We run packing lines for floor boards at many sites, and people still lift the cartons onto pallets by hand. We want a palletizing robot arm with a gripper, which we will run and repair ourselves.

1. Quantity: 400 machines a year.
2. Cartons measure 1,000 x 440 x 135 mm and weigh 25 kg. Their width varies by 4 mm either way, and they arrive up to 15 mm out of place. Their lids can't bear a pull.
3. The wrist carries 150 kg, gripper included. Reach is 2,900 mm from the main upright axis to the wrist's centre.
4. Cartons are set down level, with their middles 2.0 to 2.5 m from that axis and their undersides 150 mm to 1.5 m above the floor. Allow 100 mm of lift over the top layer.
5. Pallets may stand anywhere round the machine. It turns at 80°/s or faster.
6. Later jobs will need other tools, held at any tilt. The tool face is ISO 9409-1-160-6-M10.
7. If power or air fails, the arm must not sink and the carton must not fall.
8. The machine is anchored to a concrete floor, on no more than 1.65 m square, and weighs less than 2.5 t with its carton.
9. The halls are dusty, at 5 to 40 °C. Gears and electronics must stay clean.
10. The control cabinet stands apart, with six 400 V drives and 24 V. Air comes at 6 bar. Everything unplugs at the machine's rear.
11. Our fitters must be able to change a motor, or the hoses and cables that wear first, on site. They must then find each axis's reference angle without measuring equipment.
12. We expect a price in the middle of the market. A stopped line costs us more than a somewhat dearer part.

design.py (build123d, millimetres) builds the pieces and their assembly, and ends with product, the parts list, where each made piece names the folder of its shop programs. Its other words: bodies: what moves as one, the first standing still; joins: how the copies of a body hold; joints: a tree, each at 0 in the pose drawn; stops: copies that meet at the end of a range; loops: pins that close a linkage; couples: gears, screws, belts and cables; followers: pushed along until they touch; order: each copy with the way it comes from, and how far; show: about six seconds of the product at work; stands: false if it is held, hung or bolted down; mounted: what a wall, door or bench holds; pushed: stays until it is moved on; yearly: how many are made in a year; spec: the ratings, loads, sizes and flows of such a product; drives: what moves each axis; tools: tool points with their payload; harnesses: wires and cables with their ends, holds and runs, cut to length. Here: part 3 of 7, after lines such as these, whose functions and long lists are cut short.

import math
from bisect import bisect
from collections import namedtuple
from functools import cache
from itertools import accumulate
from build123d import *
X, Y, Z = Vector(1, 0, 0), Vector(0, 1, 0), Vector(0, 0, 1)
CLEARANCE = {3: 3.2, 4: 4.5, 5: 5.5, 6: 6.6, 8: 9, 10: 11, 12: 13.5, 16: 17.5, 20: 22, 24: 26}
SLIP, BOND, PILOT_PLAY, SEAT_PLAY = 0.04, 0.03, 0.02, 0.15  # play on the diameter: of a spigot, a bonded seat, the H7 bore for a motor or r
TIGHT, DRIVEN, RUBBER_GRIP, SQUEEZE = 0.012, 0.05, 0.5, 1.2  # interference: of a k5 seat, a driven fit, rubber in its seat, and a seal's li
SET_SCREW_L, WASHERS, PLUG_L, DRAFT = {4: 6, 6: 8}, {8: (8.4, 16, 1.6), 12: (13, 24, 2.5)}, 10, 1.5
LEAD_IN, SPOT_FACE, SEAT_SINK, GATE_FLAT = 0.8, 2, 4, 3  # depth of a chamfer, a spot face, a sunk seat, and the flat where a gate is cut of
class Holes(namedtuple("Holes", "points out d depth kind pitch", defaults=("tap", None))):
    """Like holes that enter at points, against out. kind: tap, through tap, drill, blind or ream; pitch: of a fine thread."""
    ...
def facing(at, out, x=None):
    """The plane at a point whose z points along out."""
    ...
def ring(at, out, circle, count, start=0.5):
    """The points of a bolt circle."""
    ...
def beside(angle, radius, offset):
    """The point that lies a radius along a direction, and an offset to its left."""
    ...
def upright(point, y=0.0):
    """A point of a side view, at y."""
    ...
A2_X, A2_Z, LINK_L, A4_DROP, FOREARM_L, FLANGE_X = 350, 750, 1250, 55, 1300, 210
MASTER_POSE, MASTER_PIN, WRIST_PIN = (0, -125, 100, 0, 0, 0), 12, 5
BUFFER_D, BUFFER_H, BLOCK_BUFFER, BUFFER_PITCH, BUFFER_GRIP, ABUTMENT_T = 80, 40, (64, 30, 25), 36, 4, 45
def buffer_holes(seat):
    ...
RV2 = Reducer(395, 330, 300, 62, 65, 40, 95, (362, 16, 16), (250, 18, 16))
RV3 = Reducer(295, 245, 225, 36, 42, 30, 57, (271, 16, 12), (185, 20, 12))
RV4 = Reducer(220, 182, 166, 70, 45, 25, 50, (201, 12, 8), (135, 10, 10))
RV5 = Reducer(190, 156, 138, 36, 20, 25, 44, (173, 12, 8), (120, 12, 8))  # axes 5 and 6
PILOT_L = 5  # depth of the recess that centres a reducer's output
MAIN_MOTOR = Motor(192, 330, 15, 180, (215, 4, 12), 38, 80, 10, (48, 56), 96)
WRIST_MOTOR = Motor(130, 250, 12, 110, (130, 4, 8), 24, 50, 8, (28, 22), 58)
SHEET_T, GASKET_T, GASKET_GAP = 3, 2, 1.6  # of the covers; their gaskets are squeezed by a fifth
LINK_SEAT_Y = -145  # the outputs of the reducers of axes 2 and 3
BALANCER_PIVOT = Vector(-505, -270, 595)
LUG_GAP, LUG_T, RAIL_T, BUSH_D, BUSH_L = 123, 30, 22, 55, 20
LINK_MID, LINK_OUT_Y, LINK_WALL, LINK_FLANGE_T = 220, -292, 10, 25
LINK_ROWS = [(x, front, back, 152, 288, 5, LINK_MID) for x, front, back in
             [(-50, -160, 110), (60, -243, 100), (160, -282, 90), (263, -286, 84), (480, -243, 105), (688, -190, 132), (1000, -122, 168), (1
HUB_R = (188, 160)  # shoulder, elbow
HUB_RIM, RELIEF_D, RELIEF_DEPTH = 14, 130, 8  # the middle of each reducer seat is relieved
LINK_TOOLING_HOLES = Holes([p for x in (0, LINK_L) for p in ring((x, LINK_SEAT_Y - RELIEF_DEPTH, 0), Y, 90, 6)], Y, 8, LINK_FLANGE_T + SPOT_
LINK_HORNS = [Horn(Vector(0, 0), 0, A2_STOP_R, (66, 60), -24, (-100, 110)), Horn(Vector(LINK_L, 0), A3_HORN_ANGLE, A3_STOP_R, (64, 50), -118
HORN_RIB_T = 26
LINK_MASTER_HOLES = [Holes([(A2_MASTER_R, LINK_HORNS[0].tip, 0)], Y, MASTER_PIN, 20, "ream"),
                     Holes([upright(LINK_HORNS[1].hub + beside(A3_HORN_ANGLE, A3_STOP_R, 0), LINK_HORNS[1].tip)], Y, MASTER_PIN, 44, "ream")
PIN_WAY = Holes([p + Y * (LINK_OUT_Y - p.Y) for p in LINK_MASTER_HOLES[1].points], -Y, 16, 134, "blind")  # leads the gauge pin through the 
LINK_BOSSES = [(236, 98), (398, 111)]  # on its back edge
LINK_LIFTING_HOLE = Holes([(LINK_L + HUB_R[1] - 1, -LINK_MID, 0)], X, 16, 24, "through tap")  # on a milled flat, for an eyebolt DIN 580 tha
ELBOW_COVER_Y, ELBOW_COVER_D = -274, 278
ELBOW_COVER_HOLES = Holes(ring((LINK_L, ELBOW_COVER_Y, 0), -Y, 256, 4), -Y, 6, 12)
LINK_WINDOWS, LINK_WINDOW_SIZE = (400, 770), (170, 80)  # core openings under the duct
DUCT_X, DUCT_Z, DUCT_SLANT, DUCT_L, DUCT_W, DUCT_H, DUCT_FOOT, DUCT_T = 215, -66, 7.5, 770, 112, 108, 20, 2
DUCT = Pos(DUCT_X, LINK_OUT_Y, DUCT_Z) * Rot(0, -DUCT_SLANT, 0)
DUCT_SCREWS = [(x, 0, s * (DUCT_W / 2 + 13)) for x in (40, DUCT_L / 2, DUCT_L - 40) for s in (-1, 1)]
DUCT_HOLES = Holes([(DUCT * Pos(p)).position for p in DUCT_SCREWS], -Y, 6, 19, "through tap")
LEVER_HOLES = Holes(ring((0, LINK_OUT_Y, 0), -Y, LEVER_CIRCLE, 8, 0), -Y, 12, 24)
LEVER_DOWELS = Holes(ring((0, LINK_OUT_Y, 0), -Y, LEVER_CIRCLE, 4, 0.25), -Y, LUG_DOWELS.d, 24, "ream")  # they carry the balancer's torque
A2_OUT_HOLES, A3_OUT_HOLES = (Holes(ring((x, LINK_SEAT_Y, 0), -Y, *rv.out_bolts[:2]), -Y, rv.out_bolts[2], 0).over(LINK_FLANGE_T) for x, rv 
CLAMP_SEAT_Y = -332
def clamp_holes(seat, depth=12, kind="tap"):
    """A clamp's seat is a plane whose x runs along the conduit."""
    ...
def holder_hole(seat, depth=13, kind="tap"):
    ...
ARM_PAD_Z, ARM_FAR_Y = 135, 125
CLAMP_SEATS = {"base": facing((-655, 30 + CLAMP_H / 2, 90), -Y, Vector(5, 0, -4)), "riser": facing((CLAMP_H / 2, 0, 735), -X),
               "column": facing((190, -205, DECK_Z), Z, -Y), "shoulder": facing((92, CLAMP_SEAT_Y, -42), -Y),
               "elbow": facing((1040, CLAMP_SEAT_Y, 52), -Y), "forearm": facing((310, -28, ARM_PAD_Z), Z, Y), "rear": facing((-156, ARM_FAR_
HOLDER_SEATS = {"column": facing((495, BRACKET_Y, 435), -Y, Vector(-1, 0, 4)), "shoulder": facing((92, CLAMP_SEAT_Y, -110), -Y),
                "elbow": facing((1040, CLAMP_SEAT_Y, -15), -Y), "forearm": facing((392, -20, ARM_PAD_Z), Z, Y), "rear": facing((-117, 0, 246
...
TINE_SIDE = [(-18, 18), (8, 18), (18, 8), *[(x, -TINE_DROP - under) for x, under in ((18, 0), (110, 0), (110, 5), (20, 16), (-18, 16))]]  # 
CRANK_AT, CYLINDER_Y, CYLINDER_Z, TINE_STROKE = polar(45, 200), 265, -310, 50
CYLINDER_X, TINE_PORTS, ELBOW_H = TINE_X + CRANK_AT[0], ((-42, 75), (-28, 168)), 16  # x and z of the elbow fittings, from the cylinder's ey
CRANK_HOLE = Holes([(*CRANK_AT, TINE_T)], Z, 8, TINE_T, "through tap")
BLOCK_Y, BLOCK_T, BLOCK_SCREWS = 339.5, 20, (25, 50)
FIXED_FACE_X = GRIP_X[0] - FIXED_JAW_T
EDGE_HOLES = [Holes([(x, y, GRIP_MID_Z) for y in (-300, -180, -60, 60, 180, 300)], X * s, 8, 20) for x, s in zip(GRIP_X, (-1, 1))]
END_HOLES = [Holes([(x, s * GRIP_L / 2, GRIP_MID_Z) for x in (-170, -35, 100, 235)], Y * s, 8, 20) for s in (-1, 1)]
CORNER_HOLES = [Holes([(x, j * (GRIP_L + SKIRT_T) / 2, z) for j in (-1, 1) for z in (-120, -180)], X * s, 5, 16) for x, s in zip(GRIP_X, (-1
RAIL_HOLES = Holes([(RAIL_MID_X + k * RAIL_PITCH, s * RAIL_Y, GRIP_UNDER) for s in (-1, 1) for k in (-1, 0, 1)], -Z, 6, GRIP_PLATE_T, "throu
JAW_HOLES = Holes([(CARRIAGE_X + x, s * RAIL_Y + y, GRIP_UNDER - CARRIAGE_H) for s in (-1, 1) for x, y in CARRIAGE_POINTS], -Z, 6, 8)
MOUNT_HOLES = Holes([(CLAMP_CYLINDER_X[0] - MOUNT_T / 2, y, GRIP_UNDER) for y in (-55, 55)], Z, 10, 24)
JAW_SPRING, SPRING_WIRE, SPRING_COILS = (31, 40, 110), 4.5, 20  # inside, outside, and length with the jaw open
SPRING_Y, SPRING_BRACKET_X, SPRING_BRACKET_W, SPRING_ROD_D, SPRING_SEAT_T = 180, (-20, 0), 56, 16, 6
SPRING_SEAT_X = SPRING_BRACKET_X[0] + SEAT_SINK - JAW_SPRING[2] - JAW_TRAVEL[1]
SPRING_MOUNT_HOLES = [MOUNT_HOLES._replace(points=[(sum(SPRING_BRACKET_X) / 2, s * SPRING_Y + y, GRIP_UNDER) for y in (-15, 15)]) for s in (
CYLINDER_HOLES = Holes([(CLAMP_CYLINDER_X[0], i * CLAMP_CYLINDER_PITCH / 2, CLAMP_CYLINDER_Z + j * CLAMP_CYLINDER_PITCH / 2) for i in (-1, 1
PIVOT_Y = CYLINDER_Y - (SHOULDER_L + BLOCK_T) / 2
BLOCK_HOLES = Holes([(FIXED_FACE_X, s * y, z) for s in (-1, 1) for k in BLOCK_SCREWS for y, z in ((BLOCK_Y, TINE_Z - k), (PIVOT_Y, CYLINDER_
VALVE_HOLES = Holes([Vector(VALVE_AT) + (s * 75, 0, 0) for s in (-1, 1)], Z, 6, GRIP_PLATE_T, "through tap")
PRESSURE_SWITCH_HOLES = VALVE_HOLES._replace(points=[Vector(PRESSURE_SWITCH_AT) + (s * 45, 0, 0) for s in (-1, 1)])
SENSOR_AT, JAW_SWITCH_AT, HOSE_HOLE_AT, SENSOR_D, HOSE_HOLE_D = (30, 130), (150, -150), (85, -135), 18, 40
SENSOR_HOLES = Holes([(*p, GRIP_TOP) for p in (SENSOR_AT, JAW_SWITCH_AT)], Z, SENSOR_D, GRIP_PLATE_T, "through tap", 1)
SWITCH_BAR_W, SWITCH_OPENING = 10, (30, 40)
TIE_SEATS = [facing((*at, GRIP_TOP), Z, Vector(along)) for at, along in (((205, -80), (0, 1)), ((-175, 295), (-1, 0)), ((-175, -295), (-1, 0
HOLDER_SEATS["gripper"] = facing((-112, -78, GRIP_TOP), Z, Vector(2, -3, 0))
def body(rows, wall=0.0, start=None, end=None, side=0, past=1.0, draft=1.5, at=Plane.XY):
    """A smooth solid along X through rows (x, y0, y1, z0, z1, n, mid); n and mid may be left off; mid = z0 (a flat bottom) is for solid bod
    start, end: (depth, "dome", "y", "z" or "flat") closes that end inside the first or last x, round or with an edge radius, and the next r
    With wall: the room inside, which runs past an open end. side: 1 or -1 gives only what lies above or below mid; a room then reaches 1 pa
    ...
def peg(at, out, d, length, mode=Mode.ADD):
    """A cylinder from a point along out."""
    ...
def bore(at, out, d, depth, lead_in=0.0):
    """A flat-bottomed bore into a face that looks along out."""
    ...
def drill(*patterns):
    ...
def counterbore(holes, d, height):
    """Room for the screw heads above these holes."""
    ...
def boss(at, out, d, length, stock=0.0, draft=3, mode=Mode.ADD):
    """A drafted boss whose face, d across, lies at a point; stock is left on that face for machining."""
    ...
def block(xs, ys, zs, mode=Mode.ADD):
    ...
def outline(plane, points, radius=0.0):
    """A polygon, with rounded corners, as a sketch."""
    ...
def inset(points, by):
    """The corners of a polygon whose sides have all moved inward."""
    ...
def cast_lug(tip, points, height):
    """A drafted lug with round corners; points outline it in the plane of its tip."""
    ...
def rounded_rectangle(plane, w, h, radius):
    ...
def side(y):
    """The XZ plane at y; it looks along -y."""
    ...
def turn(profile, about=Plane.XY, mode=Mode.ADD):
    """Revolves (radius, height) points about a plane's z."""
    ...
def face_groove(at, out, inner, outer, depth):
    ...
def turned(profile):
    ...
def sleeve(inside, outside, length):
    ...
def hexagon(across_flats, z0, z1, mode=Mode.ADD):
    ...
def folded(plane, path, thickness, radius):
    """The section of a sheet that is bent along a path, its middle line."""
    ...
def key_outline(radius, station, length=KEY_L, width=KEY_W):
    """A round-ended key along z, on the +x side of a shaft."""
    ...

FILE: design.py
# ======== Link arm
def link_outside(stock=0.0):
    inner, outer = LINK_SEAT_Y + PILOT_L + stock, LINK_OUT_Y - stock
    with BuildPart() as link:
        add(body(LINK_ROWS, at=Plane.XZ))
        for x, radius in zip((0, LINK_L), HUB_R):
            turn([(0, inner), (radius - 3, inner), (radius, -LINK_MID), (radius - 2, LINK_OUT_Y + 6), (radius - 6, LINK_OUT_Y), (radius - 7, outer), (0, outer)], facing((x, 0, 0), Y))
            boss((x, LINK_SEAT_Y - RELIEF_DEPTH, 0), -Y, RELIEF_D, 20, draft=20, mode=Mode.SUBTRACT)
        for horn in LINK_HORNS:
            tip = facing(upright(horn.hub + beside(horn.angle, horn.radius, 0), horn.tip), Y, upright(beside(horn.angle, 1, 0)))
            cast_lug(tip, [(i * horn.size[0] / 2, j * horn.size[1] / 2) for i, j in ((-1, -1), (1, -1), (1, 1), (-1, 1))], horn.tip + 175)
        for x, z in LINK_BOSSES:
            extrude(outline(side(-LINK_MID), [(x - 30, z - 30), (x + 30, z - 30), (x + 14, z), (x - 14, z)], 6), amount=18, both=True, taper=8)
        for s in (-1, 1):  # lands for the duct's feet
            extrude(rounded_rectangle(Plane(DUCT * Pos(DUCT_L / 2, 14, s * (DUCT_W / 2 + 10)) * Rot(90, 0, 0)), DUCT_L + 6, 30, 10), amount=14 + stock, taper=12)
        elbow = CLAMP_SEATS["elbow"].origin
        extrude(rounded_rectangle(facing((elbow.X, -280, elbow.Z - 18), -Y), 50, 150, 16), amount=-280 - CLAMP_SEAT_Y + stock, taper=8)
    return link.part


def hub_pocket(x, radius):
    """Takes the heads of a reducer's output bolts."""
    floor, mouth = LINK_SEAT_Y - LINK_FLANGE_T - SPOT_FACE, radius - HUB_RIM - 4
    with BuildPart() as pocket:
        turn([(0, floor), (mouth - 16, floor), (mouth - 6, floor - 10), (mouth, LINK_OUT_Y - 6), (0, LINK_OUT_Y - 6)], facing((x, 0, 0), Y))
        for point in (*LEVER_HOLES.points, *LEVER_DOWELS.points):
            boss(point, -Y, 30, 130, 8, draft=2, mode=Mode.SUBTRACT)
        for point in ELBOW_COVER_HOLES.points:
            boss(point, -Y, 34, 110, draft=2, mode=Mode.SUBTRACT)
    return pocket.part


def link_room(print_length=0.0):
    """The hollow between the hubs, with its two openings under the duct"""
    with BuildPart() as room:
        add(body(LINK_ROWS, LINK_WALL, at=Plane.XZ))
        block((50, 1105), (-400, 0), (-400, 400), Mode.INTERSECT)
        for x, radius in zip((0, LINK_L), HUB_R):
            bore((x, 0, 0), Y, 2 * radius - 8, 400)
        for horn in LINK_HORNS:
            plan = [horn.hub + beside(horn.angle, horn.radius + i * HORN_RIB_T / 2, horn.rib[j]) for i, j in ((-1, 0), (1, 0), (1, 1), (-1, 1))]
            extrude(outline(side(0), plan, 8), amount=400, mode=Mode.SUBTRACT)
        for x in LINK_WINDOWS:
            extrude(rounded_rectangle(Plane(DUCT * Pos(x - DUCT_X, 40, 0) * Rot(90, 0, 0)), *LINK_WINDOW_SIZE, 35), amount=40 + print_length)
    return room.part


LINK_SPOT_FACES = [(A2_OUT_HOLES, 26), (A3_OUT_HOLES, 20)]
LINK_DRILLING = [A2_OUT_HOLES, A3_OUT_HOLES, LEVER_HOLES, LEVER_DOWELS, DUCT_HOLES, ELBOW_COVER_HOLES, PIN_WAY, LINK_LIFTING_HOLE, *LINK_MASTER_HOLES,
                 clamp_holes(CLAMP_SEATS["elbow"]), holder_hole(HOLDER_SEATS["elbow"])]


def make_link_arm():
    with BuildPart() as link:
        add(link_outside())
        add([link_room(), *map(hub_pocket, (0, LINK_L), HUB_R)], mode=Mode.SUBTRACT)
        for x, reducer in ((0, RV2), (LINK_L, RV3)):
            bore((x, LINK_SEAT_Y + PILOT_L, 0), Y, reducer.out_d + SEAT_PLAY, PILOT_L, LEAD_IN)
        for holes, d in LINK_SPOT_FACES:
            counterbore(holes, d, SPOT_FACE)
        block((100, 500), (-300, -140), (-300, LINK_ROWS[3][1] + GATE_FLAT), Mode.SUBTRACT)
        counterbore(LINK_LIFTING_HOLE, 100, 5)
        drill(LINK_TOOLING_HOLES, *LINK_DRILLING)
    return link.part


def make_elbow_cover():
    with BuildPart() as cover:
        peg((LINK_L, ELBOW_COVER_Y, 0), -Y, ELBOW_COVER_D, DUCT_T)
        drill(ELBOW_COVER_HOLES.over(DUCT_T))
    return cover.part


DUCT_HALF = [(DUCT_T / 2 - DUCT_H, DUCT_W / 2), (-DUCT_T / 2, DUCT_W / 2), (-DUCT_T / 2, DUCT_W / 2 + DUCT_FOOT)]
DUCT_PATH = [(y, -z) for y, z in DUCT_HALF[::-1]] + DUCT_HALF


def make_cable_duct():
    with BuildPart() as duct:
        extrude(folded(Plane.YZ, DUCT_PATH, DUCT_T, DUCT_T), amount=DUCT_L)
        drill(Holes(DUCT_SCREWS, -Y, 6, 0).over(DUCT_T))
    return duct.part


# ======== Counterbalance
def lever_casting(stock=0.0):
    """Caps the link arm's shoulder; its arm carries the balancer's pin and the conduit clamp."""
    with BuildPart() as lever:
        boss((0, LINK_OUT_Y - LEVER_T - 2, 0), -Y, 2 * HUB_R[0] - 12, LEVER_T + 2 + stock, draft=5)
        radius = LEVER_NOSE_R + stock * math.tan(math.radians(10))
        extrude(outline(side(LINK_OUT_Y + stock), inset(LEVER_CORNERS, -radius), radius), amount=LINK_OUT_Y - CLAMP_SEAT_Y + 2 * stock, taper=10)
    return lever.part


LEVER_DRILLING = [LEVER_HOLES.over(LEVER_T), LEVER_DOWELS._replace(out=Y), Holes([(EYE_AT[0], CLAMP_SEAT_Y, EYE_AT[1])], -Y, CLEARANCE[PIN_HOLE.d], PIN_GRIP, "drill"),
                  clamp_holes(CLAMP_SEATS["shoulder"]), holder_hole(HOLDER_SEATS["shoulder"])]


def make_balancer_lever():
    with BuildPart() as lever:
        add(lever_casting())
        bore((EYE_AT[0], LINK_OUT_Y, EYE_AT[1]), Y, PIN_SEAT_D, PIN_SEAT_L, LEAD_IN)
        counterbore(LEVER_HOLES.over(LEVER_T), LEVER_SINK_D, 30)
        drill(*LEVER_DRILLING)
    return lever.part


PIN_COLLAR = BALANCER_PIVOT.Y - EYE_BEARING[2] / 2 - LINK_OUT_Y
PIN_GROOVE = PIN_COLLAR + EYE_BEARING[2]  # for a circlip DIN 471 35 x 1.5
PIN_PROFILE = [(PIN_SEAT_D / 2 - 1, 1 - PIN_SEAT_L), ((PIN_SEAT_D + DRIVEN) / 2, 3 - PIN_SEAT_L), ((PIN_SEAT_D + DRIVEN) / 2, 0), (PIN_COLLAR_D / 2, 0), (PIN_COLLAR_D / 2, PIN_COLLAR_T),
               (PIN_SHOULDER_D / 2, PIN_COLLAR), ((PIN_D + TIGHT) / 2, PIN_COLLAR), ((PIN_D + TIGHT) / 2, PIN_GROOVE + 5), (PIN_D / 2 - 1, PIN_GROOVE + 6)]


def make_balancer_pin():
    with BuildPart() as pin:
        turn([(0, PIN_PROFILE[0][1]), *PIN_PROFILE, (0, PIN_PROFILE[-1][1])])
        turn([(CIRCLIP_D / 2, PIN_GROOVE), (PIN_D, PIN_GROOVE), (PIN_D, PIN_GROOVE + CIRCLIP_GROOVE_W), (CIRCLIP_D / 2, PIN_GROOVE + CIRCLIP_GROOVE_W)], mode=Mode.SUBTRACT)
        drill(PIN_HOLE)
    return pin.part


CROSSHEAD_HALF = [(CROSSHEAD_D / 2, BLOCK_HALF_W - 1), (CROSSHEAD_D / 2 - 1, BLOCK_HALF_W), (NECK_D / 2, BLOCK_HALF_W), (NECK_D / 2, LUG_GAP - 0.3),
                  (JOURNAL_D / 2 - 0.03, LUG_GAP - 0.3), (JOURNAL_D / 2 - 0.03, JOURNAL_END - 1), (JOURNAL_D / 2 - 1, JOURNAL_END)]
STAY_HOLES = [Holes([(x, s * BLOCK_HALF_W, z) for x, z in STAY_SCREWS], Y * s, 6, 13) for s in (-1, 1)]
SPACER_HOLES = [[Holes([(x, s * y, z)], Y * s, 6, depth, kind) for s in (-1, 1)]
                for (x, z), y, depth, kind in zip(COVER_SCREWS, (BLOCK_HALF_W + STAY_T, BLOCK_HALF_W), (STAY_T, 14), ("through tap", "tap"))]
VENT_HOLE = Holes([(BARREL_X[0], 0, 0)], X, 8, BARREL_X[0] + CROSSHEAD_D / 2, "drill")
BREATHER_PORT = Holes([(BREATHER_X, 0, 0)], -X, 16, 15, pitch=1.5)


def make_crosshead():
    with BuildPart() as crosshead:
        turn([(0, -JOURNAL_END), *[(r, -y) for r, y in CROSSHEAD_HALF[::-1]], *CROSSHEAD_HALF, (0, JOURNAL_END)], facing((0, 0, 0), Y))
        block((CROSSHEAD_FLAT, CROSSHEAD_D), (-BLOCK_HALF_W - 1, BLOCK_HALF_W + 1), (-70, 70), Mode.SUBTRACT)
        bore((CROSSHEAD_FLAT, 0, 0), X, BARREL_SEAT_D, CROSSHEAD_FLAT - BARREL_X[0])
        counterbore(BREATHER_PORT, BREATHER_SEAT_D, 10)
        drill(TIE_HOLES, VENT_HOLE, BREATHER_PORT, *STAY_HOLES)
    return crosshead.part


def make_cover_stay():
    with BuildPart() as stay:
        extrude(outline(side(-BLOCK_HALF_W), STAY_SIDE, 5), amount=STAY_T)
        drill(STAY_HOLES[0].over(STAY_T), SPACER_HOLES[0][0])
    return stay.part


def make_balancer_barrel():
    inside, length, (rise, run) = BARREL_BORE / 2, BARREL_X[1] - BARREL_X[0], SEAL_RAMP
    return turned([(inside, run), (inside + rise, 0), (BARREL_D / 2, 0), (BARREL_D / 2, length), (inside + rise, length), (inside, length - run)])


# Oil passes from the rod side of the barrel down to the two accumulators, the gauge and the filling valve.
OIL_WAYS = [Holes([(GALLERY_X, 0, HEAD_Z[0])], -Z, 12, 105, "blind"), Holes([(GALLERY_X, BLOCK_HALF_W, ACCUMULATOR_Z)], Y, 12, BLOCK_HALF_W + ACCUMULATOR_Y + 5, "blind"),
            Holes([(GALLERY_X, -BLOCK_HALF_W, GAUGE_Z)], -Y, 10, 2 * BLOCK_HALF_W, "drill"), Holes([(BARREL_X[1], 0, -30.5)], -X, 7, GALLERY_X - BARREL_X[1], "blind"),
            Holes([(HEAD_X[0], s * ACCUMULATOR_Y, ACCUMULATOR_Z) for s in (-1, 1)], -X, 10, GALLERY_X - HEAD_X[0], "blind")]
OIL_PORTS = [way._replace(d=16, depth=15, kind="tap", pitch=1.5) for way in (*OIL_WAYS[:3], OIL_WAYS[4], OIL_WAYS[2].far_side())]
HEAD_TIE_HOLES = TIE_HOLES._replace(points=[(HEAD_X[0], y, z) for _, y, z in TIE_HOLES.points]).over(HEAD_X[1] - HEAD_X[0])
ROD_STEPS = (HEAD_X[1], HEAD_X[1] - WIPER_W, HEAD_X[1] - WIPER_W - ROD_BUSH_L, BARREL_X[1])
ROD_BORES = list(zip((ROD_SEAL_D, ROD_BUSH_D, ROD_LAND_D), ROD_STEPS, ROD_STEPS[1:]))


def make_balancer_head():
    with BuildPart() as head:
        block(HEAD_X, (-BLOCK_HALF_W, BLOCK_HALF_W), HEAD_Z)
        bore((HEAD_X[0], 0, 0), -X, BARREL_SEAT_D, BARREL_X[1] - HEAD_X[0], LEAD_IN)
        for d, top, floor in ROD_BORES:
            bore((top, 0, 0), X, d, top - floor, LEAD_IN)
        peg((ROD_SEAL_X[0], 0, 0), X, ROD_SEAL_D, ROD_SEAL_X[1] - ROD_SEAL_X[0], Mode.SUBTRACT)
        face_groove((BARREL_X[1], 0, 0), -X, *O_RING_GROOVE)
        drill(HEAD_TIE_HOLES, *OIL_WAYS, *OIL_PORTS, *SPACER_HOLES[1])
    return head.part


ROD_HOLES = [Holes([(0, 0, 0)], -Z, 20, 32), Holes([(0, 0, ROD_L)], Z, ROD_STUD[0], ROD_STUD[1] / 2 + 2)]


def make_piston_rod():
    with BuildPart() as rod:
        turn([(0, 0), (ROD_D / 2, 0), (ROD_D / 2, ROD_L - SEAL_RAMP[1]), (ROD_D / 2 - SEAL_RAMP[0], ROD_L), (0, ROD_L)])
        drill(*ROD_HOLES)
    return rod.part


EYE_STUD_HOLE = ROD_HOLES[1]._replace(points=[(-EYE_SHANK, 0, 0)], out=-X)
NIPPLE_HOLE = Holes([upright(beside(NIPPLE_ANGLE, EYE_D / 2 - NIPPLE_FLAT, 0))], upright(beside(NIPPLE_ANGLE, 1, 0)), 6, (EYE_D - EYE_BEARING[1]) / 2, "through tap")


def eye_outline(y):
    with BuildSketch(side(y)) as sketch:
        Circle(EYE_D / 2)
        Rectangle(EYE_SHANK, EYE_NECK, align=(Align.MAX, Align.CENTER))
        fillet(vertices().group_by(Axis.X)[1], EYE_BLEND)
        with PolarLocations(EYE_D / 2, 1, NIPPLE_ANGLE):
            Rectangle(2 * NIPPLE_FLAT, EYE_NECK, mode=Mode.SUBTRACT)
    return sketch.sketch


def make_rod_eye():
    """Holds its bearing between a shoulder and a circlip; a stud draws it onto the rod's end."""
    _, seat, width = EYE_BEARING
    with BuildPart() as eye:
        extrude(eye_outline(EYE_W / 2), amount=EYE_W)
        bore(Y * (EYE_W / 2), Y, EYE_SHOULDER_D, EYE_W)
        bore(Y * (EYE_W / 2), Y, seat - TIGHT, (EYE_W + width) / 2, LEAD_IN)
        peg(Y * (width / 2), Y, *EYE_CLIP_GROOVE, Mode.SUBTRACT)
        drill(EYE_STUD_HOLE, NIPPLE_HOLE)
    return eye.part


def make_piston():
    radius, (groove_r, z0, z1) = PISTON_D / 2, PISTON_GROOVE
    with BuildPart() as piston:
        turn([(0, 0), (radius - 1, 0), (radius, 1), (radius, z0), (groove_r, z0), (groove_r, z1), (radius, z1), (radius, PISTON_L - 1), (radius - 1, PISTON_L), (0, PISTON_L)])
        for start, end in GUIDE_GROOVES:
            face_groove((0, 0, end), Z, BARREL_BORE / 2 - GUIDE_T, radius, end - start)
        bore((0, 0, PISTON_L), Z, PISTON_SOCKET_D, PISTON_SINK, LEAD_IN)
        bore((0, 0, PISTON_L), Z, CLEARANCE[20], PISTON_L)
        face_groove((0, 0, PISTON_L - PISTON_SINK), Z, *SOCKET_GROOVE)
    return piston.part

def cover_form(wall, way, skirt=0.0):
    """A balancer cover's faceted body, less a wall; way is 1 on the far side and -1 on the near one."""
    crease, top = COVER_CREASE - COVER_EDGE_R * math.tan(math.radians(22.5)), COVER_HALF_W - COVER_EDGE_R
    with BuildPart() as form:
        extrude(outline(side(-way * crease), COVER_SIDE), crease + top, Y * way)
        edge = [Vector(x, way * crease, z) for x, z in inset(COVER_SIDE, COVER_EDGE_R + COVER_DRAFT)]
        for a, b in zip(edge, [*edge[1:], edge[0]]):
            for slope in (COVER_DRAFT / crease, 1):
                split(bisect_by=Plane(a, z_dir=(b - a).normalized().cross(Y) - Y * (way * slope)))
        add(offset(form.part, COVER_EDGE_R - wall, kind=Kind.ARC, mode=Mode.PRIVATE), mode=Mode.REPLACE)
        split(bisect_by=facing(Y * (-way * skirt), Y * way))
        bead = outline(side(way * (COVER_HALF_W - wall)), inset(COVER_BEAD, wall / 2))
        extrude(bead, COVER_BEAD_H, Y * way, taper=45)
    return form.part


def cover_openings():
    """x, z and diameter: the screws, and the window of the gauge or the filling valve."""
    return [*[(x, z, CLEARANCE[6]) for x, z in COVER_SCREWS], (GALLERY_X, GAUGE_Z, 44)]


def cover_slot(at, out, width):
    """Runs from a point down past the cover's lower edge."""
    with BuildSketch(facing(at, out, -Z)) as sketch:
        SlotCenterPoint((85, 0), (0, 0), width)
    return sketch.sketch


def cover_mouth():
    x0, x1 = COVER_MOUTH_X
    return rounded_rectangle(Plane(((x0 + x1) / 2, 0, GAUGE_Z)), x1 - x0, COVER_MOUTH_W, COVER_MOUTH_R)


def balancer_cover(way):
    with BuildPart() as cover:
        add(cover_form(0, way, -COVER_SEAM / 2))
        add(cover_form(COVER_T, way), mode=Mode.SUBTRACT)
        for x, z, d in cover_openings():
            bore((x, way * COVER_HALF_W, z), Y * way, d, 10)
        extrude(cover_mouth(), amount=-120, mode=Mode.SUBTRACT)
        extrude(cover_slot(Y * (way * COVER_CREASE), Y * way, COVER_NECK_HOLE), amount=60, mode=Mode.SUBTRACT)
        extrude(cover_slot(X * HEAD_X[1], X, COVER_ROD_HOLE), amount=150, mode=Mode.SUBTRACT)
    return cover.part


def make_near_balancer_cover():
    return balancer_cover(-1)


def make_far_balancer_cover():
    return balancer_cover(1)


# ======== Forearm
def forearm_outside(stock=0.0):
    with BuildPart() as arm:
        add(body(ARM_ROWS, at=Plane.XZ))
        boss((0, A3_RIM_Y, A4_DROP), -Y, A3_BOSS_D, -A3_RIM_Y, draft=1.5)
        boss((0, 40, A4_DROP), Y, A3_BOSS_D - 22, 40, draft=20)
        boss((0, ARM_FAR_Y, A4_DROP), Y, 250, 60, stock, draft=10)
        boss(CLAMP_SEATS["rear"].origin, Y, 100, 50, stock, draft=8)
        boss(A3_MASTER_HOLE.points[0], -Y, 26, 20, draft=15)
        for angle, s in A3_STOPS:
            plan = [(152, A3_SEAT_OFFSET), (238, A3_SEAT_OFFSET), (226, A3_SEAT_OFFSET + ABUTMENT_T), (126, A3_SEAT_OFFSET + ABUTMENT_T)]
            cast_lug(side(A3_LUG_Y), [A3_CENTRE + beside(angle, radius, s * offset) for radius, offset in plan], 80)
        extrude(rounded_rectangle(facing(HATCH_AT - Y * 35, Y), HATCH_SIZE[0] + 12, HATCH_SIZE[1] + 12, HATCH_SIZE[2] + 6), amount=35 + stock, taper=8)
        for x0, x1, top, half in ARM_PADS:
            extrude(outline(Plane.XZ, [(x0 - 10, top - 50), (x1 + 10, top - 50), (x1, top + 4), (x0, top + 4)]), amount=half, both=True, taper=2)
        for points, half in ARM_LUGS:
            extrude(outline(Plane.XZ, points), amount=half, both=True, taper=1.2)
    return arm.part


def forearm_room(stock=0.0, prints=0.0):
    """Belt case, reducer room and shaft tunnel, with their five openings"""
    with BuildPart() as room:
        add(body(ARM_ROWS, ARM_WALL, at=Plane.XZ))
        block((ARM_X[0] + 28, ARM_X[1] - 36), (-200, 200), (-300, 300), Mode.INTERSECT)
        block(BULKHEAD_X, (-200, 200), (-300, 300), Mode.SUBTRACT)
        peg((0, A3_SEAT_Y + A3_RING_T, A4_DROP), -Y, A3_BOSS_D - 8, 100, Mode.SUBTRACT)
        peg((0, ARM_FAR_Y - 36, A4_DROP), Y, 250, 50, Mode.SUBTRACT)
        seat, wide, pilot, back = A3_SEAT_Y - SEAT_SINK, RV3.flange_d / 2 + 4, RV3.spigot_d / 2 - stock, A3_SEAT_Y + RV3.spigot_l + 3
        turn([(0, A3_RIM_Y - 1 - prints), (wide, A3_RIM_Y - 1 - prints), (wide, seat), (pilot, seat), (pilot, A3_SEAT_Y + A3_RING_T), (146, A3_SEAT_Y + A3_RING_T), (146, back),
              (40, back), (40, ARM_FAR_Y + 1 + prints), (0, ARM_FAR_Y + 1 + prints)], facing((0, 0, A4_DROP), Y))
        extrude(rounded_rectangle(Plane.YZ.offset(ARM_X[0] + 40), *REAR_OPENING, 50), amount=-60 - prints)
        peg((ARM_X[1] - 50, 0, 0), X, NOSE_BORE, 70 + prints)
        extrude(rounded_rectangle(facing(HATCH_AT - Y * 60, Y), *HATCH_OPENING), amount=61 + prints)
    return room.part


FOREARM_DRILLING = [A3_CASE_HOLES, A3_MOTOR_HOLES, *map(buffer_holes, A3_BUFFER_SEATS), A3_MASTER_HOLE, HATCH_HOLES, PLATE_HOLES, EXTENSION_HOLES, *ARM_IDLER_HOLES, *BELT_CARTRIDGE_HOLES,
                    clamp_holes(CLAMP_SEATS["forearm"]), clamp_holes(CLAMP_SEATS["rear"]), *[holder_hole(seat) for seat in (HOLDER_SEATS["forearm"], HOLDER_SEATS["rear"], POST_SEAT)]]
# z, diameter and floor of the seat, and the bore beyond it: for the outer shaft's bearing and for the two cartridges
BULKHEAD_SEATS = [(0, BEARINGS["61811"][1] + BOND, REAR_BEARING_X + BEARINGS["61811"][2], 68), *[(s * MOTOR_PITCH, BELT_FLANGE_D + 1, BELT_FLANGE_X, BELT_CARTRIDGE_D) for s in (1, -1)]]


def make_forearm():
    with BuildPart() as arm:
        add(forearm_outside())
        block(ARM_X, (-200, 200), (-300, 300), Mode.INTERSECT)
        add(forearm_room(), mode=Mode.SUBTRACT)
        for x0, x1, top, half in ARM_PADS:
            block((x0 - 2, x1 + 2), (-half - 1, half + 1), (top, top + 10), Mode.SUBTRACT)
        for z, seat, floor, beyond in BULKHEAD_SEATS:
            bore((BULKHEAD_X[0], 0, z), -X, seat, floor - BULKHEAD_X[0])
            bore((BULKHEAD_X[0], 0, z), -X, beyond, BULKHEAD_X[1] - BULKHEAD_X[0])
        for holes in ARM_IDLER_HOLES:
            counterbore(holes, IDLER_SEAT_D, IDLER_SEAT_X - BULKHEAD_X[0])
        peg((0, A3_SEAT_Y, A4_DROP), -Y, RV3.flange_d + 2, SEAT_SINK, Mode.SUBTRACT)
        bore((0, A3_SEAT_Y, A4_DROP), -Y, RV3.spigot_d + PILOT_PLAY, A3_RING_T, LEAD_IN)
        bore((0, ARM_FAR_Y, A4_DROP), Y, MAIN_MOTOR.pilot_d + PILOT_PLAY, PILOT_L, LEAD_IN)
        bore((ARM_X[1], 0, 0), X, NOSE_PILOT_D, PILOT_L + 1, LEAD_IN)
        drill(*ARM_TOOLING_HOLES, PLATE_DOWELS, *FOREARM_DRILLING)
    return arm.part


def make_belt_hatch():
    with BuildPart() as hatch:
        extrude(rounded_rectangle(facing(HATCH_AT, Y), *HATCH_SIZE), amount=SHEET_T)
        drill(HATCH_HOLES.over(SHEET_T))
    return hatch.part


PLATE_DOWEL_BORES = PLATE_DOWELS._replace(out=X, depth=PLATE_T).far_side()


def make_motor_plate():
    with BuildPart() as plate:
        extrude(rounded_rectangle(Plane.YZ.offset(ARM_X[0]), *PLATE_SIZE), amount=-PLATE_T)
        for k in (-1, 0, 1):
            bore((ARM_X[0] - PLATE_T, 0, k * MOTOR_PITCH), -X, WRIST_MOTOR.pilot_d + PILOT_PLAY, PLATE_T, LEAD_IN)
        drill(PLATE_HOLES.over(PLATE_T), WRIST_MOTOR_HOLES, PLATE_DOWEL_BORES, TENSIONER_PORTS)
    return plate.part


def extension_room(stock=0.0):
    """The hollow's profile, (radius, x)"""
    floor, pilot = ARM_X[1] + EXTENSION_FLANGE_T + SPOT_FACE, RV4.spigot_d / 2 - stock
    return [(0, ARM_X[1] - 60), (NOSE_BORE / 2, ARM_X[1] - 60), (NOSE_BORE / 2, floor), (88, floor), (99, floor + 14), (99, A4_SEAT_X - 40), (92, A4_SEAT_X - 30),
            (pilot, A4_SEAT_X - 30), (pilot, A4_SEAT_X + 60), (0, A4_SEAT_X + 60)]


def make_arm_extension():
    pilot, x0 = (NOSE_PILOT_D - SEAT_PLAY) / 2, ARM_X[1]
    with BuildPart() as extension:
        turn([(0, x0 - PILOT_L), (pilot, x0 - PILOT_L), (pilot, x0), (EXTENSION_D / 2, x0), (EXTENSION_D / 2, A4_SEAT_X), (0, A4_SEAT_X)], Plane.YZ)
        turn(extension_room(), Plane.YZ, Mode.SUBTRACT)
        bore((A4_SEAT_X, 0, 0), X, RV4.spigot_d, 30, LEAD_IN)
        counterbore(EXTENSION_HOLES.over(EXTENSION_FLANGE_T), WASHERS[12][1] + 1, SPOT_FACE)
        drill(EXTENSION_HOLES.over(EXTENSION_FLANGE_T), A4_CASE_HOLES)
    return extension.part


def long_profile(tube):
    radius, length, (rise, run) = (tube.d + TIGHT) / 2, tube.end - tube.start, SHAFT_RAMP
    return [(radius - rise, 0), (radius, run), (radius, length - run), (radius - rise, length)]


# Diameter, from and to, along the forearm
A4_SHAFT_SEATS = [(BEARINGS["61807"][1] + PILOT_PLAY, *span) for span in ((A4_SHAFT.start, WAIST_X[0]), (WAIST_X[1], A4_SHAFT.end))]
A5_SHAFT_SEATS = [(FRONT_NEEDLES[0] - TIGHT, NEEDLE_X[1], A5_SHAFT.end)]


def long_shaft(tube, seats=(), waisted=False):
    """One of the three shafts in the forearm."""
    length = tube.end - tube.start
    with BuildPart() as shaft:
        turn([(0, 0), *long_profile(tube), (0, length)])
        if tube.bore:
            bore((0, 0, 0), -Z, tube.bore, length)
        for d, x0, x1 in seats:
            bore((0, 0, x0 - tube.start), -Z, d, x1 - x0)
        if waisted:
            face_groove((0, 0, WAIST_X[0] - tube.start), -Z, WAIST_D / 2, tube.d, WAIST_X[1] - WAIST_X[0])
        for station in (tube.keys[0], length - tube.keys[1]):
            extrude(key_outline(tube.d / 2 - KEYWAY_DEPTH, station), amount=KEY_H, mode=Mode.SUBTRACT)
    return shaft.part


def make_a4_shaft():
    return long_shaft(A4_SHAFT, A4_SHAFT_SEATS)


def make_a5_shaft():
    return long_shaft(A5_SHAFT, A5_SHAFT_SEATS, waisted=True)


def make_a6_shaft():
    return long_shaft(A6_SHAFT)


def stub_profile(stub, stock=0.0):
    seat, collar, edge = (SHAFT_D + TIGHT) / 2 + stock, COLLAR_D / 2, 0.5 + stock
    return [(seat - edge, stub.start), (seat, stub.start + edge), (seat, stub.collar[0]), (collar, stub.collar[0]), (collar, stub.collar[1]), (seat, stub.collar[1]), (seat, stub.end - edge), (seat - edge, stub.end)]


def stub_shaft(stub):
    with BuildPart() as shaft:
        turn([(0, stub.start), *stub_profile(stub), (0, stub.end)])
        for station in stub.keys:
            extrude(key_outline(SHAFT_D / 2 - KEYWAY_DEPTH, station), amount=KEY_H, mode=Mode.SUBTRACT)
    return shaft.part


def make_a4_pulley_shaft():
    return stub_shaft(PULLEY_SHAFTS[0])


def make_a5_pulley_shaft():
    return stub_shaft(PULLEY_SHAFTS[1])


def make_belt_shaft_cartridge():
    _, seat, width = BEARINGS["6204"]
    radius, flange = (BELT_CARTRIDGE_D - PILOT_PLAY) / 2, BELT_FLANGE_D / 2
    with BuildPart() as cartridge:
        turn([(0, 0), (flange, 0), (flange, BELT_FLANGE_T), (radius, BELT_FLANGE_T), (radius, BELT_CARTRIDGE_L - 1), (radius - 1, BELT_CARTRIDGE_L), (0, BELT_CARTRIDGE_L)])
        bore((0, 0, 0), -Z, BELT_CARTRIDGE_LAND_D, BELT_CARTRIDGE_L)
        bore((0, 0, 0), -Z, seat - TIGHT, width, 0.5)
        bore((0, 0, BELT_CARTRIDGE_L), Z, seat - TIGHT, width, 0.5)
        drill(BELT_FLANGE_HOLES)
    return cartridge.part


def make_a5_cross_shaft():
    return stub_shaft(A5_CROSS)


def make_a6_cross_shaft():
    return stub_shaft(A6_CROSS)


def make_a5_input_shaft():
    return stub_shaft(A5_INPUT)


def make_a6_input_shaft():
    return stub_shaft(A6_INPUT)


# ======== Wrist
@cache
def wrist_skin():
    return body(WRIST_ROWS, end=WRIST_END, at=Plane.XZ)


def fork_outside():
    with BuildPart() as fork:
        add(wrist_skin())
        extrude(outline(Plane.XZ, A4_MASTER_LUG), amount=9, both=True, taper=3)
    return fork.part


def fork_slot(stock=0.0):
    """The gap between the cheeks; the far cheek carries the seat of the axis 5 reducer."""
    with BuildPart() as slot:
        extrude(outline(Plane.XY, [(SLOT_X, -108), (170, -108), (170, 109), (SLOT_X, 109)], 20), amount=150, both=True)
        peg((0, CHEEK_Y[0] - stock, 0), Y, RV5.out_d + 2, 20, Mode.SUBTRACT)
    return slot.part


def fork_room(stock=0.0, prints=0.0):
    """Holds the nested mitre gears and their oil bath"""
    x0, x1, half_w, half_h = GEAR_ROOM
    seat, mouth, wall = CARTRIDGE_D / 2 - stock, ROOT_FLANGE_D / 2 + 2, ROOT_SEAT_X - SEAT_SINK
    with BuildPart() as room:
        block((x0, x1), (-half_w, half_w), (-half_h, half_h))
        fillet(edges(), 18)
        turn([(0, ROOT_X - 20 - prints), (mouth, ROOT_X - 20 - prints), (mouth, ROOT_X + 32), (72, ROOT_X + 45), (72, wall - 6), (66, wall), (seat, wall), (seat, x0 + 5), (0, x0 + 5)], Plane.YZ)
        peg((APEX_X, -CHEEK_Y[1] - 1 - prints, 0), Y, CARTRIDGE_D - 2 * stock, 2 * (CHEEK_Y[1] + 1 + prints))
    return room.part


FORK_DRILLING = [ROOT_HOLES, ROOT_CARTRIDGE_HOLES, A5_OUT_HOLES, A5_DOWELS, A4_MASTER_HOLE, A5_MASTER_HOLE, *FORK_PLUGS, *COVER_HOLES, *CARTRIDGE_HOLES, *FORK_IDLER_HOLES]


def make_wrist_fork():
    with BuildPart() as fork:
        add(fork_outside())
        block((ROOT_X - PILOT_L, 200), (-CHEEK_Y[1], CHEEK_Y[1]), (-200, 200), Mode.INTERSECT)
        add(fork_slot(), mode=Mode.SUBTRACT)
        add(fork_room(), mode=Mode.SUBTRACT)
        bore((ROOT_X - PILOT_L, 0, 0), -X, RV4.out_d, PILOT_L, LEAD_IN)
        for x in (APEX_X, 0):
            for s in (-1, 1):
                bore((x, s * CHEEK_Y[1], 0), Y * s, CARTRIDGE_D, 30, LEAD_IN)
        peg((ROOT_SEAT_X, 0, 0), -X, ROOT_FLANGE_D + 1, SEAT_SINK, Mode.SUBTRACT)
        counterbore(A5_OUT_HOLES, A5_SINK_D, 12)
        drill(*FORK_DRILLING)
    return fork.part


def belt_pocket(stock=0.0):
    with BuildPart() as pocket:
        grown = stock * math.tan(math.radians(POCKET_DRAFT))
        with BuildSketch(facing((APEX_X / 2, stock - CHEEK_Y[1], 0), -Y)):
            SlotCenterToCenter(-APEX_X, 2 * (POCKET_R + grown))
        extrude(amount=POCKET_DEPTH + stock, taper=POCKET_DRAFT)
    return pocket.part


def make_belt_cover():
    with BuildPart() as cover:
        add(wrist_skin())
        block((-600, 200), (-300, -CHEEK_Y[1]), (-200, 200), Mode.INTERSECT)
        add(belt_pocket(), mode=Mode.SUBTRACT)
        drill(COVER_HOLES[0].over(COVER_GRIP))
        counterbore(COVER_HOLES[0].over(COVER_GRIP), 11, 40)
    return cover.part


def make_bearing_cartridge():
    """Carries a short shaft on two 6004 bearings, with an oil seal between them; at axis 5 its spigot is also the trunnion"""
    _, seat, width = BEARINGS["6004"]
    radius = (CARTRIDGE_D - TIGHT) / 2
    with BuildPart() as cartridge:
        turn([(0, -CARTRIDGE_L), (radius - 1, -CARTRIDGE_L), (radius, 1 - CARTRIDGE_L), (radius, 0), (CARTRIDGE_FLANGE_D / 2, 0), (CARTRIDGE_FLANGE_D / 2, CARTRIDGE_FLANGE_T), (0, CARTRIDGE_FLANGE_T)])
        bore((0, 0, CARTRIDGE_FLANGE_T), Z, CARTRIDGE_LAND_D, 60)
        bore((0, 0, CARTRIDGE_FLANGE_T), Z, seat - TIGHT, width, 0.5)
        bore((0, 0, -CARTRIDGE_L), -Z, seat - TIGHT, width, 0.5)
        drill(CARTRIDGE_FLANGE_HOLES)
    return cartridge.part


ROOT_SHOULDER_Z = ROOT_SEAT_X - ROOT_BEARING_X
ROOT_CLIP_Z = ROOT_SHOULDER_Z - BEARINGS["6007"][2]


def make_root_cartridge():
    """Holds the middle shaft's bearing between a shoulder, which takes the gears' thrust, and a circlip; the oil seal lies behind it"""
    radius = (CARTRIDGE_D - TIGHT) / 2
    with BuildPart() as cartridge:
        turn([(0, -ROOT_CARTRIDGE_L), (radius - 1, -ROOT_CARTRIDGE_L), (radius, 1 - ROOT_CARTRIDGE_L), (radius, 0), (ROOT_FLANGE_D / 2, 0), (ROOT_FLANGE_D / 2, CARTRIDGE_FLANGE_T), (0, CARTRIDGE_FLANGE_T)])
        bore((0, 0, CARTRIDGE_FLANGE_T), Z, ROOT_SEAL[1], 60, LEAD_IN)
        bore((0, 0, -ROOT_CARTRIDGE_L), -Z, BEARINGS["6007"][1] - TIGHT, ROOT_CARTRIDGE_L + ROOT_SHOULDER_Z, 0.5)
        bore((0, 0, ROOT_CLIP_Z), Z, *ROOT_CLIP_GROOVE)
        drill(CARTRIDGE_FLANGE_HOLES)
    return cartridge.part


def master_rib():
    """On the swing housing's bell, round the mastering hole of axis 6"""
    return Location(facing((0, A6_MASTER_R, 0), X)) * turned([(0, 146), (2, 146), (8, 158), (8, 200), (0, 200)])


SWING_BORES = [(RV5.flange_d + 2, A6_SEAT_X), (RV5.spigot_d, A6_SEAT_X - RV5.spigot_l - 2), (CARTRIDGE_FLANGE_D + 6, SWING_CARTRIDGE_X), (CARTRIDGE_D, 20)]  # diameter, floor
SWING_DRILLING = [A5_CASE_HOLES, A6_CASE_HOLES, SWING_CARTRIDGE_HOLES, *SWING_PLUGS, *SWING_MASTER_HOLES]


def make_swing_housing():
    with BuildPart() as housing:
        turn(SWING_BARREL, facing((0, 0, 0), Y, -X))
        turn(SWING_BELL, Plane.YZ)
        add(master_rib())
        split(bisect_by=Plane.YZ.offset(SWING_BELL[-1][1]), keep=Keep.BOTTOM)
        peg((0, A5_SEAT_Y, 0), Y, RV5.flange_d + 12, 60, Mode.SUBTRACT)
        bore((0, A5_SEAT_Y, 0), Y, RV5.spigot_d, A5_PILOT_L, LEAD_IN)
        bore((0, A5_SEAT_Y, 0), Y, SWING_ROOM_D, 200)
        bore((0, SWING_NEAR_Y, 0), -Y, BEARINGS["61816"][1] + BOND, SWING_SEAT_L, LEAD_IN)
        for d, floor in SWING_BORES:
            peg((floor, 0, 0), X, d, 200, Mode.SUBTRACT)
        bore((A6_SEAT_X, 0, 0), X, RV5.spigot_d, RV5.spigot_l, LEAD_IN)
        drill(*SWING_DRILLING)
    return housing.part


def make_tool_flange():
    radius, back = FLANGE_D / 2, FLANGE_T + PILOT_L
    with BuildPart() as flange:
        turn([(0, 0), (radius - 1, 0), (radius, 1), (radius, back - 1), (radius - 1, back), (0, back)])
        bore((0, 0, 0), -Z, FLANGE_PILOT_D, FLANGE_PILOT_L, LEAD_IN)
        bore((0, 0, back), Z, RV5.out_d, PILOT_L, LEAD_IN)
        bore((0, 0, back), Z, FLANGE_BORE, back)
        counterbore(A6_OUT_HOLES, 14, FLANGE_T)
        bore((0, A6_MASTER_R, back), Z, WRIST_PIN, back)
        drill(FLANGE_HOLES, FLANGE_DOWEL, A6_OUT_HOLES)
    return flange.part


# ======== Gripper
def make_hose_guard():
    """Keeps the slack tool line off the valves and hoses."""
    with BuildPart() as guard:
        extrude(folded(Plane.XZ, GUARD_PATH, GUARD_T, JAW_BEND_R), amount=GUARD_W / 2, both=True)
        drill(GUARD_HOLES.plain())
    return guard.part


def make_gripper_adapter():
    pilot, radius, top = (FLANGE_PILOT_D - SLIP) / 2, (ADAPTER_D - SEAT_PLAY) / 2, FLANGE_PILOT_L - 2
    with BuildPart() as adapter:
        turn([(0, GRIP_TOP), (radius, GRIP_TOP), (radius, 0), (pilot, 0), (pilot, top - 1), (pilot - 1, top), (0, top)])
        bore((0, 0, top), Z, ADAPTER_BORE, 100)
        drill(*ADAPTER_DRILLING)
    return adapter.part


GRIPPER_PLATE_DRILLING = [*EDGE_HOLES, *END_HOLES, RAIL_HOLES, VALVE_HOLES, PRESSURE_SWITCH_HOLES, SENSOR_HOLES, *[holes.over(GRIP_PLATE_T) for holes in (MOUNT_HOLES, *SPRING_MOUNT_HOLES)], GUARD_HOLES.over(GRIP_PLATE_T),
                          Holes([seat.origin for seat in TIE_SEATS], Z, 6, GRIP_PLATE_T, "through tap"), holder_hole(HOLDER_SEATS["gripper"], GRIP_PLATE_T, "through tap"),
                          Holes(ring((0, 0, GRIP_TOP), Z, 160, 6), Z, CLEARANCE[10], GRIP_PLATE_T, "drill")]


def make_gripper_plate():
    with BuildPart() as plate:
        block(GRIP_X, (-GRIP_L / 2, GRIP_L / 2), (GRIP_UNDER, GRIP_TOP))
        bore((*HOSE_HOLE_AT, GRIP_TOP), Z, HOSE_HOLE_D, GRIP_PLATE_T)
        drill(*GRIPPER_PLATE_DRILLING)
    return plate.part


def make_fixed_jaw():
    half = GRIP_L / 2 + SKIRT_T
    with BuildPart() as jaw:
        with BuildSketch(Plane.YZ.offset(FIXED_FACE_X)):
            with BuildLine():
                Polyline((-half, FIXED_JAW_TOP[0]), (-half, JAW_BOTTOM), (half, JAW_BOTTOM), (half, FIXED_JAW_TOP[0]))
                ThreePointArc((half, FIXED_JAW_TOP[0]), (0, FIXED_JAW_TOP[1]), (-half, FIXED_JAW_TOP[0]))
            make_face()
        extrude(amount=FIXED_JAW_T)
        drill(*[holes.over(FIXED_JAW_T) for holes in (EDGE_HOLES[0], CORNER_HOLES[0], BLOCK_HOLES)])
    return jaw.part

def make_gripper_side():
    with BuildPart() as plate:
        block((GRIP_X[1], GRIP_X[1] + SKIRT_T), (-GRIP_L / 2 - SKIRT_T, GRIP_L / 2 + SKIRT_T), (GRIP_SKIRT_Z, GRIP_TOP + 3))
        drill(EDGE_HOLES[1].over(SKIRT_T), CORNER_HOLES[1].over(SKIRT_T))
    return plate.part


GRIPPER_END_DRILLING = [END_HOLES[0].over(SKIRT_T), *[holes._replace(points=holes.points[:2]) for holes in CORNER_HOLES]]


def make_gripper_end():
    with BuildPart() as plate:
        block(GRIP_X, (-GRIP_L / 2 - SKIRT_T, -GRIP_L / 2), (GRIP_SKIRT_Z, GRIP_TOP + 3))
        drill(*GRIPPER_END_DRILLING)
    return plate.part


JAW_X = -GRIP_X[0]
JAW_PATH = [(JAW_FLANGE_X, GRIP_UNDER - CARRIAGE_H - JAW_T / 2), (JAW_X + JAW_T / 2, GRIP_UNDER - CARRIAGE_H - JAW_T / 2), (JAW_X + JAW_T / 2, JAW_BOTTOM)]
ROD_END_HOLE = Holes([(JAW_X, 0, CLAMP_CYLINDER_Z)], X, 10, 18)
SPRING_ROD_HOLES = [ROD_END_HOLE._replace(points=[(JAW_X, s * SPRING_Y, CLAMP_CYLINDER_Z)]) for s in (-1, 1)]


def make_sliding_jaw():
    with BuildPart() as jaw:
        extrude(folded(Plane.XZ, JAW_PATH, JAW_T, JAW_BEND_R), amount=JAW_L / 2, both=True)
        for s in (-1, 1):
            opening = Vector(*JAW_SWITCH_AT, JAW_PATH[0][1]) + X * (s * (SWITCH_BAR_W + SWITCH_OPENING[0]) / 2)
            extrude(rounded_rectangle(Plane(opening), *SWITCH_OPENING, 3), amount=JAW_T, both=True, mode=Mode.SUBTRACT)
        drill(JAW_HOLES.over(JAW_T), *[holes.over(JAW_T) for holes in (ROD_END_HOLE, *SPRING_ROD_HOLES)])
    return jaw.part


def make_jaw_pad():
    with BuildPart() as pad:
        extrude(rounded_rectangle(Plane.XY, *PAD_SIZE, 8), amount=PAD_T)
        drill(Holes([(s * PIVOT_Y, CYLINDER_Z + k - PAD_Z, PAD_T) for s in (-1, 1) for k in BLOCK_SCREWS], Z, 17, PAD_T))  # round the screw heads
    return pad.part


def make_cylinder_mount():
    with BuildPart() as mount:
        extrude(outline(Plane.YZ.offset(CLAMP_CYLINDER_X[0]), [(-75, GRIP_UNDER), (-75, -110), (-42, GRIP_SKIRT_Z), (42, GRIP_SKIRT_Z), (75, -110), (75, GRIP_UNDER)], 3), amount=-MOUNT_T)
        drill(MOUNT_HOLES, CYLINDER_HOLES.over(MOUNT_T))
    return mount.part


def make_spring_bracket():
    """A jaw spring pushes against it, and the spring's rod passes through."""
    (x0, x1), half = SPRING_BRACKET_X, SPRING_BRACKET_W / 2
    with BuildPart() as bracket:
        block((x0, x1), (-SPRING_Y - half, half - SPRING_Y), (CLAMP_CYLINDER_Z - 24, GRIP_UNDER))
        bore((x0, -SPRING_Y, CLAMP_CYLINDER_Z), -X, JAW_SPRING[1], SEAT_SINK)
        bore((x0, -SPRING_Y, CLAMP_CYLINDER_Z), -X, CLEARANCE[SPRING_ROD_D], x1 - x0)
        drill(SPRING_MOUNT_HOLES[0])
    return bracket.part


def make_spring_rod():
    with BuildPart() as rod:
        peg((JAW_X, -SPRING_Y, CLAMP_CYLINDER_Z), -X, SPRING_ROD_D, JAW_X - SPRING_SEAT_X + SPRING_SEAT_T)
        drill(SPRING_ROD_HOLES[0])
    return rod.part


def make_spring_seat():
    with BuildPart() as seat:
        peg((SPRING_SEAT_X, -SPRING_Y, CLAMP_CYLINDER_Z), -X, JAW_SPRING[1], SPRING_SEAT_T)
        bore((SPRING_SEAT_X, -SPRING_Y, CLAMP_CYLINDER_Z), X, SPRING_ROD_D + 0.3, SPRING_SEAT_T)
    return seat.part


def block_holes(reach, way):
    return Holes([(reach, 0, way * z) for z in BLOCK_SCREWS], X, 8, 18)


def jaw_block(reach, way, d):
    """Stands on the fixed jaw's back; its hole, at the origin, lies reach from the jaw, and its screws above (way 1) or below it."""
    with BuildPart() as part:
        extrude(outline(Plane.XZ, [(reach, -20 * way), (-20, -20 * way), (-20, 20 * way), (reach - 28, 62 * way), (reach, 62 * way)], 4), amount=BLOCK_T / 2, both=True)
        bore((0, BLOCK_T / 2, 0), Y, d, BLOCK_T)
        drill(block_holes(reach, way))
    return part.part


def make_tine_bearing():
    return jaw_block(FIXED_FACE_X - TINE_X, -1, SHAFT_D + 3)


def make_cylinder_pivot():
    return jaw_block(FIXED_FACE_X - CYLINDER_X, 1, 8)


def make_tine_shaft():
    with BuildPart() as shaft:
        Cylinder(SHAFT_D / 2, TINE_SHAFT_L)
    return shaft.part


def make_tine():
    with BuildPart() as tine:
        extrude(outline(Plane.XY, TINE_SIDE, 2), amount=TINE_T)
        bore((0, 0, 0), -Z, SHAFT_D + 0.3, TINE_T)
    return tine.part


def make_tine_crank():
    with BuildPart() as crank:
        with BuildSketch():
            SlotCenterPoint(Vector(CRANK_AT) / 2, CRANK_AT, 36)
        extrude(amount=TINE_T)
        bore((0, 0, 0), -Z, SHAFT_D + 0.3, TINE_T)
        drill(CRANK_HOLE)
    return crank.part


# ======== Bought parts, drawn to their catalogue sizes
CAP_HEADS = {3: (5.5, 2.5), 4: (7, 3), 5: (8.5, 4), 6: (10, 5), 8: (13, 6), 10: (16, 8), 12: (18, 10), 16: (24, 14), 20: (30, 17), 24: (36, 19)}  # head, socket


@cache
def make_screw(standard, d, length):
    with BuildPart() as screw:
        if standard == "ISO7380":
            turn([(0, -length), (d / 2, -length), (d / 2, 0), (0.875 * d, 0), (0.8 * d, 0.22 * d), (0.45 * d, 0.55 * d), (0, 0.55 * d)])
            hexagon(d * 2 / 3, 0.2 * d, d, Mode.SUBTRACT)
        else:
            head, socket = CAP_HEADS[d]
            turn([(0, -length), (d / 2, -length), (d / 2, 0), (head / 2, 0), (head / 2, d), (0, d)])
            hexagon(socket, 0.45 * d, d, Mode.SUBTRACT)
    return screw.part


def make_nut(d, across_flats, height, nylon=0.0):
    with BuildPart() as nut:
        hexagon(across_flats, 0, height)
        if nylon:
            peg((0, 0, height), Z, 0.9 * across_flats, nylon)
        bore((0, 0, 0), -Z, d, height + nylon)
    return nut.part


def make_pin(d, z0, z1):
    return turned([(0, z0), (0.4 * d, z0), (d / 2, z0 + d / 10), (d / 2, z1 - d / 10), (0.4 * d, z1), (0, z1)])


def make_pull_dowel():
    with BuildPart() as dowel:
        add(make_pin(A5_DOWELS.d + TIGHT, 0, DOWEL_L))
        drill(PULL_THREAD)
    return dowel.part


def make_bearing_rings(size):
    inside, outside, width = BEARINGS[size]
    race = inside + round((outside - inside) / 3)
    if size == "61807":  # its balls alone locate the floating ring; their row is drawn as a ridge
        balls, raceway = (Pos(0, 0, width / 4 - play) * sleeve(inside, race + 4 + 2 * play, width / 2 + 2 * play) for play in (0, SLIP))
        return sleeve(inside, race, width) + balls, sleeve(race + 0.1, outside, width) - raceway
    return sleeve(inside, race, width), sleeve(race + 0.1, outside, width)


def make_key():
    with BuildPart() as key:
        extrude(key_outline(0, 0), amount=KEY_H)
    return key.part


def reducer_out_holes(rv):
    return Holes(ring((0, 0, rv.height), Z, *rv.out_bolts[:2]), Z, rv.out_bolts[2], 2 * rv.out_bolts[2])
